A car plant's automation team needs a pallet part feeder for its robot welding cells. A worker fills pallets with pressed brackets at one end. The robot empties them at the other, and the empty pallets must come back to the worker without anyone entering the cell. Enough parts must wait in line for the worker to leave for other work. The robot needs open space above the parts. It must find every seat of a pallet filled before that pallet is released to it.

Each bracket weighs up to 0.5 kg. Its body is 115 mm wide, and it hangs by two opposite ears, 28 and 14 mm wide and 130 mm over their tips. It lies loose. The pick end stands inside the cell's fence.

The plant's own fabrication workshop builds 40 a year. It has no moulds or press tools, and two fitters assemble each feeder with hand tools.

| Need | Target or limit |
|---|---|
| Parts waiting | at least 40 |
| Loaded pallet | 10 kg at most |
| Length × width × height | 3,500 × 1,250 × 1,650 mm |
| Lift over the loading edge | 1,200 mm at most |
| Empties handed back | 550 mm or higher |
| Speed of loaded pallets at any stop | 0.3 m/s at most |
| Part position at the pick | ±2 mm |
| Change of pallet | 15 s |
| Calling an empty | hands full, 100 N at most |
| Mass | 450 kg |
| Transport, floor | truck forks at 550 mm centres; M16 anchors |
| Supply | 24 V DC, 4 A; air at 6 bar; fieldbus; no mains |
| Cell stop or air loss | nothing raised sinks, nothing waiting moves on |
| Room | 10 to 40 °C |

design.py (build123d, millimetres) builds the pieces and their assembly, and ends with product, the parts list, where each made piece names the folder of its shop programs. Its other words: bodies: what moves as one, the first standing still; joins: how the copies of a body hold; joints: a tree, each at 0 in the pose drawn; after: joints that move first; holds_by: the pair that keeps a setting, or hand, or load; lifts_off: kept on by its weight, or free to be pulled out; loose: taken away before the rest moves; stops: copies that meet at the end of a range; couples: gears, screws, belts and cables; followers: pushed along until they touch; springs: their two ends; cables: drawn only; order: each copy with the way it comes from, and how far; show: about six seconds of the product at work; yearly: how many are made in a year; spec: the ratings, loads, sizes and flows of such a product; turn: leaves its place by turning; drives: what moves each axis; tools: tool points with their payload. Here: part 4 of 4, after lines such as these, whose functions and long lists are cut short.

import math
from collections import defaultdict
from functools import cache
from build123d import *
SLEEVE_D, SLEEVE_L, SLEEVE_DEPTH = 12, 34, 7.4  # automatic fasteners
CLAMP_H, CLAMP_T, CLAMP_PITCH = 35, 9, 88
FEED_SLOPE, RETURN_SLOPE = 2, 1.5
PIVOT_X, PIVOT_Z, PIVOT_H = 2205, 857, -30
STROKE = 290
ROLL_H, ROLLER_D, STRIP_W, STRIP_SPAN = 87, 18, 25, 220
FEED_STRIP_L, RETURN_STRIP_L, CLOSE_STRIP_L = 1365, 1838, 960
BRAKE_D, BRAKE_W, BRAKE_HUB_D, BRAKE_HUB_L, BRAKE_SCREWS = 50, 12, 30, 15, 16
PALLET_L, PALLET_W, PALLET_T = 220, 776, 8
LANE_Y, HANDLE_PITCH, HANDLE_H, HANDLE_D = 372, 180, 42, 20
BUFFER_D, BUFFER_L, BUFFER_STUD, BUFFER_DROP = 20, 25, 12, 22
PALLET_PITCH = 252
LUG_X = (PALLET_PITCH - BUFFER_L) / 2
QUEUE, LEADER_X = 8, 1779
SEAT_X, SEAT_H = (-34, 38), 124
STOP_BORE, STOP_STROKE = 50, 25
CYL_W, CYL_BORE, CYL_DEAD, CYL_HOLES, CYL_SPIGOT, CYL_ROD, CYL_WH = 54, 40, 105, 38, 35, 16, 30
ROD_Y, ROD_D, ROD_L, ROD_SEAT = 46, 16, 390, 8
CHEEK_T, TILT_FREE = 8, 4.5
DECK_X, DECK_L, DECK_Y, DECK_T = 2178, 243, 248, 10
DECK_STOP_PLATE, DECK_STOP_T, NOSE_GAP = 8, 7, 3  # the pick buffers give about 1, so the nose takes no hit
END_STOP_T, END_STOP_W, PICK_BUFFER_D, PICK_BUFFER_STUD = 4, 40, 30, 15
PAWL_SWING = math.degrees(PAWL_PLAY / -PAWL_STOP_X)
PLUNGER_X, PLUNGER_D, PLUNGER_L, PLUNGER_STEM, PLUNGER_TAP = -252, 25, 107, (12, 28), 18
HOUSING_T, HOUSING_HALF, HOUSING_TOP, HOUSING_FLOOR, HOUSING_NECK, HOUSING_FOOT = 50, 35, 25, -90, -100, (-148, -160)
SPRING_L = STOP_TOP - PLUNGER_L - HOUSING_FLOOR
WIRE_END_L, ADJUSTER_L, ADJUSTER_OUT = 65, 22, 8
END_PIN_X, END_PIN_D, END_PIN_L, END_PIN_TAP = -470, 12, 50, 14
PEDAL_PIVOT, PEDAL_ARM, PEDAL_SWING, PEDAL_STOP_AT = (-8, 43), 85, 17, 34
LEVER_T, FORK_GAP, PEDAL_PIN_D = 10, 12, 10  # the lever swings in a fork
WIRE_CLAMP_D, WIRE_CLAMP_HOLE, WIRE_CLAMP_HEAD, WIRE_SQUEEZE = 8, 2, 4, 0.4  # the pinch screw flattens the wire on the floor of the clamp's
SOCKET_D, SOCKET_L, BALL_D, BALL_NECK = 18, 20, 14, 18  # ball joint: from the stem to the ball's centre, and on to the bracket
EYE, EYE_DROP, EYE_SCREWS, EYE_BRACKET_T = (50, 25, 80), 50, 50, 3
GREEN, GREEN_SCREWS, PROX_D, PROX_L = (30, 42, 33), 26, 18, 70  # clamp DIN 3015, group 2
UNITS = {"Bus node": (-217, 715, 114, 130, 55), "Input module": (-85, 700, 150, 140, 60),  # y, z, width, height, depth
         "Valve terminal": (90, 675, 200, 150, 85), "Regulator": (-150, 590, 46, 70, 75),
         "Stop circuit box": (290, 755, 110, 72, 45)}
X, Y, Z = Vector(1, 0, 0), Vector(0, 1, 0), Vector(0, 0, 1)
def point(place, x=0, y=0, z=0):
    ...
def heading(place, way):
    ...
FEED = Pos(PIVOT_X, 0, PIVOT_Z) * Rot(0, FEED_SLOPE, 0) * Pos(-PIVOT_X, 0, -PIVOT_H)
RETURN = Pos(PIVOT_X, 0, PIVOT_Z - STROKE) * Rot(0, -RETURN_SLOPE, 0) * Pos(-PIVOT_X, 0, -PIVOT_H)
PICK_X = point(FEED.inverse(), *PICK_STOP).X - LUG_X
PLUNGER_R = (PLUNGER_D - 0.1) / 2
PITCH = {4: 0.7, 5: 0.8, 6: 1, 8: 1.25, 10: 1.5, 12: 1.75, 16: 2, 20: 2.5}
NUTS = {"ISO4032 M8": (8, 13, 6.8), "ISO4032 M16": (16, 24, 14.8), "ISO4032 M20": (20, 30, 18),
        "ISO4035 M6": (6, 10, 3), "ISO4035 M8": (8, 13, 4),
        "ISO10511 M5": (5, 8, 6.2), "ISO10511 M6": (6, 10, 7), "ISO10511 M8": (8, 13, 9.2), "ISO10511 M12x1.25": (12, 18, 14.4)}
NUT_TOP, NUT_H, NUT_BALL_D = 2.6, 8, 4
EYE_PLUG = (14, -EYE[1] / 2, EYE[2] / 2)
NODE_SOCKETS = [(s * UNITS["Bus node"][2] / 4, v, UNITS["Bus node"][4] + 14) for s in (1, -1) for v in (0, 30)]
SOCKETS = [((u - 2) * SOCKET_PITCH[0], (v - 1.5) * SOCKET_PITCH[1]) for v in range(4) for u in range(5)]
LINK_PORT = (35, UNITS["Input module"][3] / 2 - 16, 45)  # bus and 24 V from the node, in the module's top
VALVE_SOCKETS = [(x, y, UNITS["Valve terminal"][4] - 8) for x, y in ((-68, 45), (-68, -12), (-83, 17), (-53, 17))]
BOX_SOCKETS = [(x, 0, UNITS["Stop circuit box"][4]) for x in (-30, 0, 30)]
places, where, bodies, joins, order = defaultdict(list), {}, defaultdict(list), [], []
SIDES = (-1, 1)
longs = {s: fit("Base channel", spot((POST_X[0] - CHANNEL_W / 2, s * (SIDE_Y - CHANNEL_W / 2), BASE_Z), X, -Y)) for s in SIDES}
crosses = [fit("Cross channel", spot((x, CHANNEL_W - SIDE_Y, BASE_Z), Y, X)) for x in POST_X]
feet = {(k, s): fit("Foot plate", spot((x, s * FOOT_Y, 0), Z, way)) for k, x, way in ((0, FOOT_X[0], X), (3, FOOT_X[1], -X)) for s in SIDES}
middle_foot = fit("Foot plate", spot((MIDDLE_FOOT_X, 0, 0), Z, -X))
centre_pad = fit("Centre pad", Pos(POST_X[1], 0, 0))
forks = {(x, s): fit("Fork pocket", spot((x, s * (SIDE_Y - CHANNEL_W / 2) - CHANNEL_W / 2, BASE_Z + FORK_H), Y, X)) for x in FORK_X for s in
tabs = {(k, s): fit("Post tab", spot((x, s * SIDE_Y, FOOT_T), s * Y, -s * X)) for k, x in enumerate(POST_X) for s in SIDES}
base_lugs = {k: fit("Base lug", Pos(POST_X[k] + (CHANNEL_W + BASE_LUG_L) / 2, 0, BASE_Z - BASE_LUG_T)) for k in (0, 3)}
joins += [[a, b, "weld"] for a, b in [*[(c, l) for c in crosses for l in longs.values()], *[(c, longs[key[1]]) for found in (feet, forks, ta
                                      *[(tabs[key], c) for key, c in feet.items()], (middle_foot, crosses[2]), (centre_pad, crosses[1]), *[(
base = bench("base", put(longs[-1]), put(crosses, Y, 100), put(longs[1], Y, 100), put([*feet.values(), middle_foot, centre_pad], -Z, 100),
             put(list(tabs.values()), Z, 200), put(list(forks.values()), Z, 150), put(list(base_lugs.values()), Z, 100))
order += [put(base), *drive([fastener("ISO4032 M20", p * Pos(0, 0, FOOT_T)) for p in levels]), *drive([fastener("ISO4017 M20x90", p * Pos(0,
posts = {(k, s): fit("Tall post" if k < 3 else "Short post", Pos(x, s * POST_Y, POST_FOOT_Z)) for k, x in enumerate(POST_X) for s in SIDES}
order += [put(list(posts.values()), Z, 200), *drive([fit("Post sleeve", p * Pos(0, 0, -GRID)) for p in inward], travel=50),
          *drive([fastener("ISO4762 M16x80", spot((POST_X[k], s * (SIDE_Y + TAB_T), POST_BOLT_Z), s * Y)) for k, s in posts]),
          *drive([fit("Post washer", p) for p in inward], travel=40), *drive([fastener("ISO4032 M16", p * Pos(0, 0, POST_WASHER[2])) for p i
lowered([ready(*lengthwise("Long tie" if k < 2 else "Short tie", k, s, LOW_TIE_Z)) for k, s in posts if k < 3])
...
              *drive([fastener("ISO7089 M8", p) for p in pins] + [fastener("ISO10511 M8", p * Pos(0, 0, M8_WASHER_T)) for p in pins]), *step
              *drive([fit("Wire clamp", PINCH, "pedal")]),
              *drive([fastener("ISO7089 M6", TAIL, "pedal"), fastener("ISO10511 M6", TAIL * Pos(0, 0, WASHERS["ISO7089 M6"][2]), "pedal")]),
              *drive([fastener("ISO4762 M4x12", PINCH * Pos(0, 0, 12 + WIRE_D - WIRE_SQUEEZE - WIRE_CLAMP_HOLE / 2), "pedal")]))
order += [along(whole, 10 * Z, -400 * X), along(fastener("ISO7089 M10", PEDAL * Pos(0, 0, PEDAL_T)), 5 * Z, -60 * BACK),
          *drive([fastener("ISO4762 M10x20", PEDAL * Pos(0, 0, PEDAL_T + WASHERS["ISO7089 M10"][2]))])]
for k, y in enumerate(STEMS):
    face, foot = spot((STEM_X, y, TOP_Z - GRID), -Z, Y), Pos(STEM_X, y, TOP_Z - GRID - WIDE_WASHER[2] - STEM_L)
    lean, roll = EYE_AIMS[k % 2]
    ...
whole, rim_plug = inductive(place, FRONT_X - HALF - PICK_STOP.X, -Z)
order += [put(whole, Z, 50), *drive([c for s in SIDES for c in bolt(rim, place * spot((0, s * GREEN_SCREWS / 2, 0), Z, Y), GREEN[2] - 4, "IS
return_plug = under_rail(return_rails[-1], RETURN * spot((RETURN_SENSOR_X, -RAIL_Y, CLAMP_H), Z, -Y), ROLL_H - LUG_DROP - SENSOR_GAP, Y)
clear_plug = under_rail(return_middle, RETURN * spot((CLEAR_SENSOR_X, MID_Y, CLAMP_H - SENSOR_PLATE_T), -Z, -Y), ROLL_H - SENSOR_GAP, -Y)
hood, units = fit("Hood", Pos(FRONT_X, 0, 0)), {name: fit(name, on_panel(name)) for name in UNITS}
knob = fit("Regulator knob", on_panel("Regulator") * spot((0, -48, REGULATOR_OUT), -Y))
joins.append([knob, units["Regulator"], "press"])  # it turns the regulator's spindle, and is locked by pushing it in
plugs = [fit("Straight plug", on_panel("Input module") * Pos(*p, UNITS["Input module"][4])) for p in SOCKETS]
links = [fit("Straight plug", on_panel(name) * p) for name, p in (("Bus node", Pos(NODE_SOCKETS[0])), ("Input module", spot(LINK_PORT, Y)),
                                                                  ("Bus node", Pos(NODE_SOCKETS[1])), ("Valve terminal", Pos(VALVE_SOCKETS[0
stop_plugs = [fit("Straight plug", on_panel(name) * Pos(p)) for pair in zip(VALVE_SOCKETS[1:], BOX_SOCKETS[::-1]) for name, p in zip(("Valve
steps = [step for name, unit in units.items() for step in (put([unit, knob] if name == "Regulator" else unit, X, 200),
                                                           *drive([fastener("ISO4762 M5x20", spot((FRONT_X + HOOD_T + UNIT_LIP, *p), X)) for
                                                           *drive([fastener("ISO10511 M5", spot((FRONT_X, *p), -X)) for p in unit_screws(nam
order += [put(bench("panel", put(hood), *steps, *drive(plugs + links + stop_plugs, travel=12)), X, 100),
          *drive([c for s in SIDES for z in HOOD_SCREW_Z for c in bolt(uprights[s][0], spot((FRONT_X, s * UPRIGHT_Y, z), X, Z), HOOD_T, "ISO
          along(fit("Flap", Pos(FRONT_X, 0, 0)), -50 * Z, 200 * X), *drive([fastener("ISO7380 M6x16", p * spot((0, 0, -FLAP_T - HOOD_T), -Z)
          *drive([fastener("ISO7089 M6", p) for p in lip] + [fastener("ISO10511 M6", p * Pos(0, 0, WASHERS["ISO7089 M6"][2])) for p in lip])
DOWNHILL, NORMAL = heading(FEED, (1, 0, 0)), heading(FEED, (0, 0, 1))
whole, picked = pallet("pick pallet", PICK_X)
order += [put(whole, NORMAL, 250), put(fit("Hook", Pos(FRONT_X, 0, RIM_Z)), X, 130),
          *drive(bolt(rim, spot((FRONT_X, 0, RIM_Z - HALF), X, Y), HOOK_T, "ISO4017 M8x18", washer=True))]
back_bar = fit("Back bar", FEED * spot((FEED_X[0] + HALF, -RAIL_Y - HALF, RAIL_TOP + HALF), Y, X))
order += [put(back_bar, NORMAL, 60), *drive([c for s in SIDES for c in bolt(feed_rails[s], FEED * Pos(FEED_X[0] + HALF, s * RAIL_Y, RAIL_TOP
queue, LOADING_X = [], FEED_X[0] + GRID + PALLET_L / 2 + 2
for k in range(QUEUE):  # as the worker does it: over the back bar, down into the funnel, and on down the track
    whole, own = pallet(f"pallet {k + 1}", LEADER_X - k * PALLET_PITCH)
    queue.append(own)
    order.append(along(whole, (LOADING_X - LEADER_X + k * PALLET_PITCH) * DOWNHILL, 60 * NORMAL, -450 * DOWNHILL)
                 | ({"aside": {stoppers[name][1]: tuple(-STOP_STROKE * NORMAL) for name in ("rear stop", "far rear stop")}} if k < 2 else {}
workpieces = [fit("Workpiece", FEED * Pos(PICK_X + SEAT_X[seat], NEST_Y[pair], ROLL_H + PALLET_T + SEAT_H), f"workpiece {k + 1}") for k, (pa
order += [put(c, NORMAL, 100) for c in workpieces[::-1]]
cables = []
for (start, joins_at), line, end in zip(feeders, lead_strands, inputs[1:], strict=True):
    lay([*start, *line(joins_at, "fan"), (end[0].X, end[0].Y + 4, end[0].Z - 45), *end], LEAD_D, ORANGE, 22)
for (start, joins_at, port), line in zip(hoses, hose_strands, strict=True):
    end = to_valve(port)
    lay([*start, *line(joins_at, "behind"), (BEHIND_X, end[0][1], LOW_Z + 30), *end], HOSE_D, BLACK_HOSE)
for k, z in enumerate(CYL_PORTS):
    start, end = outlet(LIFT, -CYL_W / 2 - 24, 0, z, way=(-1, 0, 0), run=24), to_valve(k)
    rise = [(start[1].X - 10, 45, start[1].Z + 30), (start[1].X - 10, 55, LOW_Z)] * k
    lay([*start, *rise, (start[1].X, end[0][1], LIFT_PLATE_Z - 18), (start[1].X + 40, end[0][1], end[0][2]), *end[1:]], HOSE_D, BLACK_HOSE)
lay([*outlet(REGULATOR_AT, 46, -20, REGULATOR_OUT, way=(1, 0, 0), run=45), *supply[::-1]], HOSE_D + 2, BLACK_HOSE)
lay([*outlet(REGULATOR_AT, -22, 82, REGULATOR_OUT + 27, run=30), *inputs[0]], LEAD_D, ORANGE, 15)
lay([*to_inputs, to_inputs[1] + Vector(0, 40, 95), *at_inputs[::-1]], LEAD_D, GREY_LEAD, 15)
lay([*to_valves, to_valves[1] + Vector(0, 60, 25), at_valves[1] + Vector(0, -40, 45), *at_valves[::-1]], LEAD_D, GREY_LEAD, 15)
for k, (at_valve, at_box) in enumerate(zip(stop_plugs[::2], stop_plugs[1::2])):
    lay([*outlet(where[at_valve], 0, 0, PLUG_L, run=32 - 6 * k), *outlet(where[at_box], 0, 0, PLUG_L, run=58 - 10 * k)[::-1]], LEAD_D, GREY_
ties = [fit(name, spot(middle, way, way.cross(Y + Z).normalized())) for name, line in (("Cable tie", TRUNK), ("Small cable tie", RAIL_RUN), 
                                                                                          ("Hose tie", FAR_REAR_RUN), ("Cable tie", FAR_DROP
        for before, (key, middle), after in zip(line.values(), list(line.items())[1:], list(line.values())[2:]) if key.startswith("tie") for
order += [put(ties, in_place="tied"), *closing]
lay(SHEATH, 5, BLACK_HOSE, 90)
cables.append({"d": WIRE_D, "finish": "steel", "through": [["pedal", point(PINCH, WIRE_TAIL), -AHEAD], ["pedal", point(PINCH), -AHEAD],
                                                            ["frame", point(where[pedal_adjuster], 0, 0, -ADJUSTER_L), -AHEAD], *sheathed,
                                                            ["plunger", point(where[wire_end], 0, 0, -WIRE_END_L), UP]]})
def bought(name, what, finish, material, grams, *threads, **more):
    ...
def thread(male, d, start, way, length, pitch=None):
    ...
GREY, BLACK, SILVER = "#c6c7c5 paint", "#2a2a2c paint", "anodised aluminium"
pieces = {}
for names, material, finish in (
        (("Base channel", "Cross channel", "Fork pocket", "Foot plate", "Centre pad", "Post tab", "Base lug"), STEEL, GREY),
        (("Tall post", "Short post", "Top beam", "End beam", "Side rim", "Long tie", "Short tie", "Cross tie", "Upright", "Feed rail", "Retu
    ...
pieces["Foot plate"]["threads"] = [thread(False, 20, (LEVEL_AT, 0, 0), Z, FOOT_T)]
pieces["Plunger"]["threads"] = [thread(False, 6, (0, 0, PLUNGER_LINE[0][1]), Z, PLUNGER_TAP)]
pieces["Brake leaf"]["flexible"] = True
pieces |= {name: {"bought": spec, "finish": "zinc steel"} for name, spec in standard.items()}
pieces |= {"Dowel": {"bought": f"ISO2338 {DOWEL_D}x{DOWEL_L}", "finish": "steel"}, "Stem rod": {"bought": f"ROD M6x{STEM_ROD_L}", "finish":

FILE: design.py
for name, length in (("Return", RETURN_STRIP_L), ("Feed", FEED_STRIP_L), ("Close", CLOSE_STRIP_L), ("Deck", DECK_L)):
    what = f"roller strip {length} long, ball-bearing rollers {ROLLER_D}"
    pieces |= bought(name + " strip", what, "aluminium", "aluminium", round(0.9 * length)) | bought(name + " rollers", what, "black plastic", "PA6", round(0.25 * length))
LIFT_CYLINDER = f"pneumatic cylinder ISO 15552, {CYL_BORE} bore x {STROKE}, cushioned, with throttles and piloted check valves"
STOPPER = f"pneumatic stopper cylinder, {STOP_BORE} bore x {STOP_STROKE}, double acting, extended by a spring"
BRAKE = f"brake wheel {BRAKE_D} x {BRAKE_W} with a viscous hub, 20 N at 1 m/s"
BALL_JOINT = f"lockable ball joint {BALL_D}, M6 socket and M6 stud"
HANDLE, REGULATOR = f"tubular handle {HANDLE_D} x {HANDLE_PITCH}", "pressure regulator G1/4, 0.5 to 10 bar, with pressure switch 24 V"
for entry in (
        bought("Slot nut M6", "roll-in slot nut 8 with spring ball, M6", "zinc steel", "steel", 10, thread(False, 6, (0, 0, -NUT_TOP), -Z, NUT_H)),
        bought("Slot nut M8", "roll-in slot nut 8 with spring ball, M8", "zinc steel", "steel", 10, thread(False, 8, (0, 0, -NUT_TOP), -Z, NUT_H)),
        bought("Double slot nut M8", "roll-in slot nut bar 8 with spring ball, 2 x M8", "zinc steel", "steel", 70,
               *[thread(False, 8, (s * CLAMP_PITCH / 2, 0, -NUT_TOP), -Z, NUT_H) for s in SIDES]),
        bought("Connector", "automatic fastener 8, self-tapping sleeve", "blackened steel", "steel", 16, thread(True, SLEEVE_D, (0, 0, 0), Z, SLEEVE_L, -PITCH[12])),
        bought("Connector nut", "slot nut 8, M6, short", "zinc steel", "steel", 7, thread(False, 6, (0, 0, -NUT_TOP), -Z, NUT_H)),
        bought("Cable tie", "cable tie 4.8 x 120", "black plastic", "PA6", 1), bought("Small cable tie", "cable tie 4.8 x 80", "black plastic", "PA6", 1),
        bought("Hose tie", "cable tie 4.8 x 100", "black plastic", "PA6", 1),
        bought("Wide washer", "washer ISO 7093 M6", "zinc steel", "steel", 3), bought("Post washer", "washer DIN 7349 M16", "zinc steel", "steel", 48),
        bought("Lock washer", "wedge-locking washer pair DIN 25201, M5", "zinc steel", "steel", 0.5),
        bought("Label clip", "label clip for slot 8", "#dcdcde plastic", "PA6", 1),
        bought("End cap", "profile end cap 80 x 40, barbed pegs", "#333335 plastic", "PA6", 10),
        bought("Duct cap", "duct end cap 40 x 40 with screw tongue and open cable entry", "black plastic", "PA6", 10),
        bought("Riser cap", "duct end cap 80 x 40 with screw tongue and open cable entry", "black plastic", "PA6", 16),
        bought("Tube plug", "barbed tube plug 40", "#3d558f plastic", "LDPE", 10),
        bought("Flange clamp", "flange tube clamp 40, with its two clamping screws", "cast aluminium", "aluminium", 270),
        bought("Brake hub", BRAKE, "black plastic", "aluminium", 30, *[thread(False, 4, (s * BRAKE_SCREWS / 2, 0, 0), -Z, 9) for s in SIDES]),
        bought("Brake wheel", BRAKE, "black rubber", "rubber", 18),
        bought("Handle foot", HANDLE, "#29292b plastic", "PA6", 40), bought("Handle tube", HANDLE, SILVER, "aluminium", 42),
        bought("Stud buffer", "rubber buffer 20 x 25, M6 x 12 stud", "black rubber", "rubber", 17, thread(True, 6, (0, 0, 0), -Z, BUFFER_STUD)),
        bought("Pick buffer", "rubber buffer 30 x 25, M8 x 15 stud", "black rubber", "rubber", 38, thread(True, 8, (0, 0, 0), -Z, PICK_BUFFER_STUD)),
        bought("Socket buffer", "rubber buffer 20 x 25, M6 thread", "black rubber", "rubber", 15, thread(False, 6, (0, 0, 0), Z, 8)),
        bought("Guide roller", "guide roller 22 on a ball bearing, M8 stud", "white plastic", "acetal (POM)", 20, thread(True, 8, (0, 0, 0), -Z, PALLET_T)),
        bought("Workpiece", "pressed car body bracket", "zinc steel", "steel", 270, prop=True),
        bought("Stopper body", STOPPER, SILVER, "aluminium", 800), bought("Stopper pin", STOPPER, "stainless steel", "stainless steel", 350),
        bought("Lift cylinder", LIFT_CYLINDER, SILVER, "aluminium", 1250, *[thread(False, 6, (u * CYL_HOLES / 2, s * CYL_HOLES / 2, 0), -Z, 17) for u in SIDES for s in SIDES]),
        bought("Piston rod", LIFT_CYLINDER, "chrome", "steel", 680, thread(True, 12, (0, 0, CYL_WH + STROKE), Z, 24, 1.25)),
        bought("Guide rod", f"hardened and ground shaft {ROD_D} h6 x {ROD_L}, 60 HRC, one end tapped M8", "steel", "steel", 610, thread(False, 8, (0, 0, 0), -Z, 20)),
        bought("Grommet", "slit rubber grommet for a 16 hole", "black rubber", "rubber", 1),
        bought("Ball bushing", "flanged linear ball bushing LMK16LUU", "steel", "steel", 200),
        bought("Pivot bush", "flanged polymer plain bush 10 x 12 x 17, bore E10 after pressing in", "grey plastic", "PA6", 1),
        bought("Pivot screw", "shoulder screw ISO 7379 10 x 20, M8", "blackened steel", "steel", 28, thread(True, 8, (0, 0, 0), -Z, 13)),
        bought("Pawl bush", "flanged polymer plain bush 10 x 12 x 9, bore E10 after pressing in", "grey plastic", "PA6", 1),
        bought("Pawl screw", "shoulder screw ISO 7379 10 x 10, M8", "blackened steel", "steel", 22, thread(True, 8, (0, 0, 0), -Z, 13)),
        bought("Wire clamp", "Bowden wire clamp bolt 8, M6, for an M4 pinch screw", "zinc steel", "steel", 8, thread(True, 6, (0, 0, 0.5 - LEVER_T / 2), -Z, LEVER_T + 1.5),
               thread(False, 4, (0, 0, LEVER_T / 2 + WIRE_CLAMP_HEAD), -Z, LEVER_T / 2 + WIRE_CLAMP_HEAD + 0.9)),
        bought("Joint socket", BALL_JOINT, "blackened steel", "steel", 30, thread(False, 6, (0, 0, SOCKET_L), -Z, 11)),
        bought("Joint ball", BALL_JOINT, "steel", "steel", 18, thread(True, 6, (0, 0, -BALL_NECK), -Z, 12)),
        bought("Pedal screw", "shoulder screw ISO 7379 10 x 30, M8", "zinc steel", "steel", 34, thread(True, 8, (0, 0, 0), -Z, 13)),
        bought("Cable adjuster", "Bowden cable adjuster M6", "zinc steel", "steel", 7, thread(True, 6, (0, 0, 0), -Z, ADJUSTER_L)),
        bought("Wire end", f"Bowden wire 1.5 with a swaged M6 x {WIRE_END_L} end", "zinc steel", "steel", 14, thread(True, 6, (0, 0, 0), -Z, WIRE_END_L)),
        bought("Cylinder switch", "magnetic cylinder sensor 24 V, slot clip", "black plastic", "PA6", 5),
        bought("Optical sensor", "optical distance sensor 24 V 1 W", "#1f78c8 plastic", "ABS", 130, thread(True, 12, EYE_PLUG, Z, 10, 1),
               *[thread(False, 4, (0, 0, s * EYE_SCREWS / 2), -Y, 8) for s in SIDES]),
        bought("Inductive sensor", "inductive sensor M18, 24 V, flush mounting, 8 mm range on all metals", "black plastic", "brass", 60, thread(True, 12, (0, 0, PROX_L), Z, 10, 1)),
        bought("Sensor clamp", "tube clamp DIN 3015 group 2, 18", "#0c7f78 plastic", "PP", 25),
        bought("Angled plug", "M12 cable plug, angled", "black plastic", "TPE", 12, thread(False, 12, (0, 0, 0), Z, 10, 1)),
        bought("Straight plug", "M12 cable plug, straight", "#8e8a88 plastic", "TPE", 12, thread(True, 12, (0, 0, 0), -Z, 8, 1)),
        bought("Bus node", "fieldbus node 24 V 4 A, electronic fuse on each port, IP65", "#4a4a4c plastic", "PA6", 650, *[thread(False, 12, p, -Z, 10, 1) for p in NODE_SOCKETS]),
        bought("Input module", "input module 24 V, 20 x M12 and a link port, IP65", "#303138 plastic", "PA6", 800, thread(False, 12, LINK_PORT, -Y, 10, 1),
               *[thread(False, 12, (*p, UNITS["Input module"][4]), -Z, 10, 1) for p in SOCKETS]),
        bought("Valve terminal", "valve terminal 24 V with its own valve supply: two-channel monitored soft-start and exhaust valve, 4 solenoid valves", "#d4d4d6 plastic", "aluminium", 2600,
               *[thread(False, 12, p, -Z, 10, 1) for p in VALVE_SOCKETS]),
        bought("Stop circuit box", "passive distribution box 24 V 4 A, M23 to 3 x M12, IP65", "#4a4a4c plastic", "PA6", 220, *[thread(False, 12, p, -Z, 10, 1) for p in BOX_SOCKETS]),
        bought("Regulator", REGULATOR, "#b4b5b8 plastic", "aluminium", 450), bought("Regulator knob", REGULATOR, "#3f86c8 plastic", "acetal (POM)", 30)):
    pieces |= entry

FEED_RUN = PICK_X - LEADER_X
RETURN_RUN = PICK_X - (END_PIN_X + END_PIN_D / 2 + LUG_X + BUFFER_L)
HELD_RUN = PICK_X - (PLUNGER_X + PLUNGER_R + LUG_X + BUFFER_L)
TIP = FEED_SLOPE + RETURN_SLOPE
POLE = Vector(PIVOT_X + STROKE / 2 / math.tan(math.radians(TIP / 2)), 0, PIVOT_Z - STROKE / 2)  # a swing by TIP about it leads from the feed track to the return track
GONE = {"return.turn": TIP, "return.slide": -RETURN_RUN}


def both(stop, at):
    return {stop: at, "far " + stop: at}


PLUNGER_ROOM = SPRING_L - PLUNGER_STEM[1] - NUTS["ISO4035 M6"][2]  # 3 more than the pedal pulls, so that a foot loads the pedal's stop and not the wire
PICKED = 400

product = {
    "name": "Gravity pallet part feeder",
    "yearly": 40,
    "pieces": pieces,
    "bodies": dict(bodies),
    "joins": joins,

    "joints": [
        {"name": "lift", "type": "slide", "on": "frame", "moves": "carriage", "at": point(YOKE), "axis": Z, "range": [-STROKE, 0]},
        {"name": "tilt", "type": "hinge", "on": "carriage", "moves": "deck", "at": [PIVOT_X, 0, PIVOT_Z], "axis": -Y, "range": [0, TILT_FREE]},
        # The pallet is fixed to nothing. Its weight keeps it on the sinking deck, a way that is given as a flat arc; then it rolls back, and stays on the return track
        {"name": "return", "type": "turn-slide", "on": "frame", "moves": "pick pallet", "at": POLE, "axis": heading(RETURN, (1, 0, 0)), "about": -Y,
         "range": {"slide": [-RETURN_RUN, NOSE_GAP], "turn": [0, TIP]}, "after": {"lift": -STROKE, "pedal": PEDAL_SWING}, "lifts_off": True},
        {"name": "pawl", "type": "hinge", "on": "frame", "moves": "pawl", "at": point(PAWL), "axis": Y, "range": [0, PAWL_SWING]},
        *[{"name": name, "type": "slide", "on": "frame", "moves": name, "at": point(where[pin]), "axis": NORMAL, "range": [-STOP_STROKE, 0]} for name, (_, pin, _) in stoppers.items()],
        # Each pallet runs the whole feed track, a pitch a cycle; the ranges are those of one cycle
        {"name": "feed 1", "type": "slide", "on": "frame", "moves": "pallet 1", "at": point(FEED, LEADER_X, 0, ROLL_H), "axis": DOWNHILL, "range": [0, FEED_RUN],
         "after": GONE | both("front stop", -STOP_STROKE), "lifts_off": True},
        *[{"name": f"feed {k + 1}", "type": "slide", "on": "frame", "moves": f"pallet {k + 1}", "at": point(FEED, LEADER_X - k * PALLET_PITCH, 0, ROLL_H), "axis": DOWNHILL,
           "range": [0, PALLET_PITCH], "lifts_off": True, **({"after": GONE | {"feed 1": FEED_RUN} | both("rear stop", -STOP_STROKE)} if k == 1 else {})} for k in range(1, QUEUE)],
        # A foot presses the pedal, and the plunger's spring draws it back through the wire
        {"name": "pedal", "type": "hinge", "on": "frame", "moves": "pedal", "at": point(LEVER), "axis": BACK, "range": [0, PEDAL_SWING], "holds_by": "hand"},
        {"name": "return stop", "type": "slide", "on": "frame", "moves": "plunger", "at": point(PLUNGER), "axis": UP, "range": [-PLUNGER_ROOM, 0]},
        *[{"name": f"pick {k + 1}", "type": "slide", "on": "frame", "moves": f"workpiece {k + 1}", "at": point(where[c]), "axis": NORMAL, "range": [0, PICKED], "loose": True,
           **({"after": {"pick 3": PICKED}} if k == 3 else {})} for k, c in enumerate(workpieces)],
    ],
    "stops": [
        {"joint": "lift", "at": 0, "between": [piston_rod, barrel]}, {"joint": "lift", "at": -STROKE, "between": [piston_rod, barrel]},
        {"joint": "tilt", "at": 0, "between": [deck_plate, cheeks[0]]}, {"joint": "tilt", "at": TILT_FREE, "between": [deck_plate, cheeks[0]]},
        *[{"joint": name, "at": at, "between": [pin, body]} for name, (body, pin, _) in stoppers.items() for at in (0, -STOP_STROKE)],
        *[{"joint": "pawl", "at": at, "between": [pawl, pawl_screws[1]]} for at in (0, PAWL_SWING)],
        {"joint": "return.slide", "at": NOSE_GAP, "between": [picked["Guide roller"][1], "Deck stop-1"]},
        {"joint": "return.slide", "at": -RETURN_RUN, "between": [picked["Stud buffer"][0], end_pins[0]]},
        {"joint": "feed 1", "at": FEED_RUN, "between": [queue[0]["Stop lug"][0], pick_buffers[0]]},
        {"joint": "pedal", "at": PEDAL_SWING, "between": [lever, pedal_stop]}, {"joint": "pedal", "at": 0, "between": [lever, pedal_base]},
        {"joint": "return stop", "at": 0, "between": [pull_nut, housing]}, {"joint": "return stop", "at": -PLUNGER_ROOM, "between": [jam_nut, housing]},
    ],
    "couples": [{"follows": "return stop", "drive": "pedal", "ratio": -STOP_STROKE / PEDAL_SWING, "cable": True}],
    "followers": [{"joint": "tilt", "between": [shoes[0], strikers[0]], "toward": -1},
                  {"joint": "return.turn", "between": [picked["Pallet plate"][0], "Deck rollers-1"], "toward": 1},
                  {"joint": "pawl", "between": [pawl, queue[0]["Pallet plate"][0]], "toward": -1},
                  *[{"joint": f"feed {k + 1}", "between": [queue[k]["Stop lug"][0], queue[k - 1]["Stud buffer"][0]], "toward": 1} for k in range(2, QUEUE)]],
    "springs": [{"copy": stop_spring, "from": ["frame", point(PLUNGER, 0, 0, HOUSING_FLOOR)], "to": ["plunger", point(PLUNGER, 0, 0, HOUSING_FLOOR + SPRING_L)]}],
    # At 6 bar: the lift pushes with 750 N, and a stopper pulls its pin down with 600 N after its spring and seals. The lift's brake is its pair of check valves.
    "drives": [{"joint": "lift", "by": [barrel, piston_rod], "rated": 750, "peak": 750, "speed": 200, "brake": True},
               *[{"joint": name, "by": [body, pin], "rated": 600, "peak": 600, "speed": 125} for name, (body, pin, _) in stoppers.items()]],
    "tools": [{"on": deck_plate, "at": point(FEED, PICK_X, 0, ROLL_H + PALLET_T + SEAT_H), "payload_kg": 10}],  # a pallet with 3 kg of parts
    # Supply: 24 V DC (PELV, fused at 4 A) and the fieldbus come from the cell's controller to the bus node's two free sockets; there is no mains on the machine.
    # Filtered air at 6 bar comes to the regulator's G1/4 inlet.
    # The node feeds the input module (24 V, 0.6 A) and the valve terminal's logic (24 V, 0.1 A) by a link cable each.
    # Inputs, one lead each: six optical sensors, three inductive sensors, ten cylinder sensors, the pressure switch.
    # Outputs: valve 1 drives the lift, valve 2 both front stoppers, valve 3 both rear stoppers, by two hoses a cylinder.
    # Stop circuit: the cell's safety relay comes to the stop circuit box's M23 socket. One lead from there is the valve coils' only supply (24 V, 0.3 A);
    # the other two each feed one coil of the exhaust valve (24 V, 0.1 A) and bring back the contact of its spool.
    # A stop cuts all three: the air is vented, the stops spring up and the lift's check valves hold it, while bus and sensors stay alive.
    # Lift, deck and separator have no guard of their own; the fence of the robot cell must enclose them
    "cables": cables,
    "order": order,
    "show": [
        {"move": {f"pick {k + 1}": PICKED for k in range(len(workpieces))}, "seconds": 0.6},
        {"move": {"lift": -STROKE}, "seconds": 1},
        {"move": {"return.slide": -HELD_RUN}, "seconds": 1.4},
        {"move": {"lift": 0, "pedal": PEDAL_SWING}, "seconds": 0.8},
        {"move": {"return.slide": -RETURN_RUN} | both("front stop", -STOP_STROKE), "seconds": 0.4},
        {"move": {"feed 1": FEED_RUN, "pedal": 0}, "seconds": 1},
        {"move": both("front stop", 0) | both("rear stop", -STOP_STROKE), "seconds": 0.2},
        {"move": {"feed 2": PALLET_PITCH}, "seconds": 0.7},
        {"move": both("rear stop", 0), "seconds": 0.2},
    ],
    "spec": {"grams": 355000,
             "volts": 24, "work": [{"drive": "pedal", "by": "foot", "out": "return stop", "travel": STOP_STROKE, "newtons": 20}]},
}
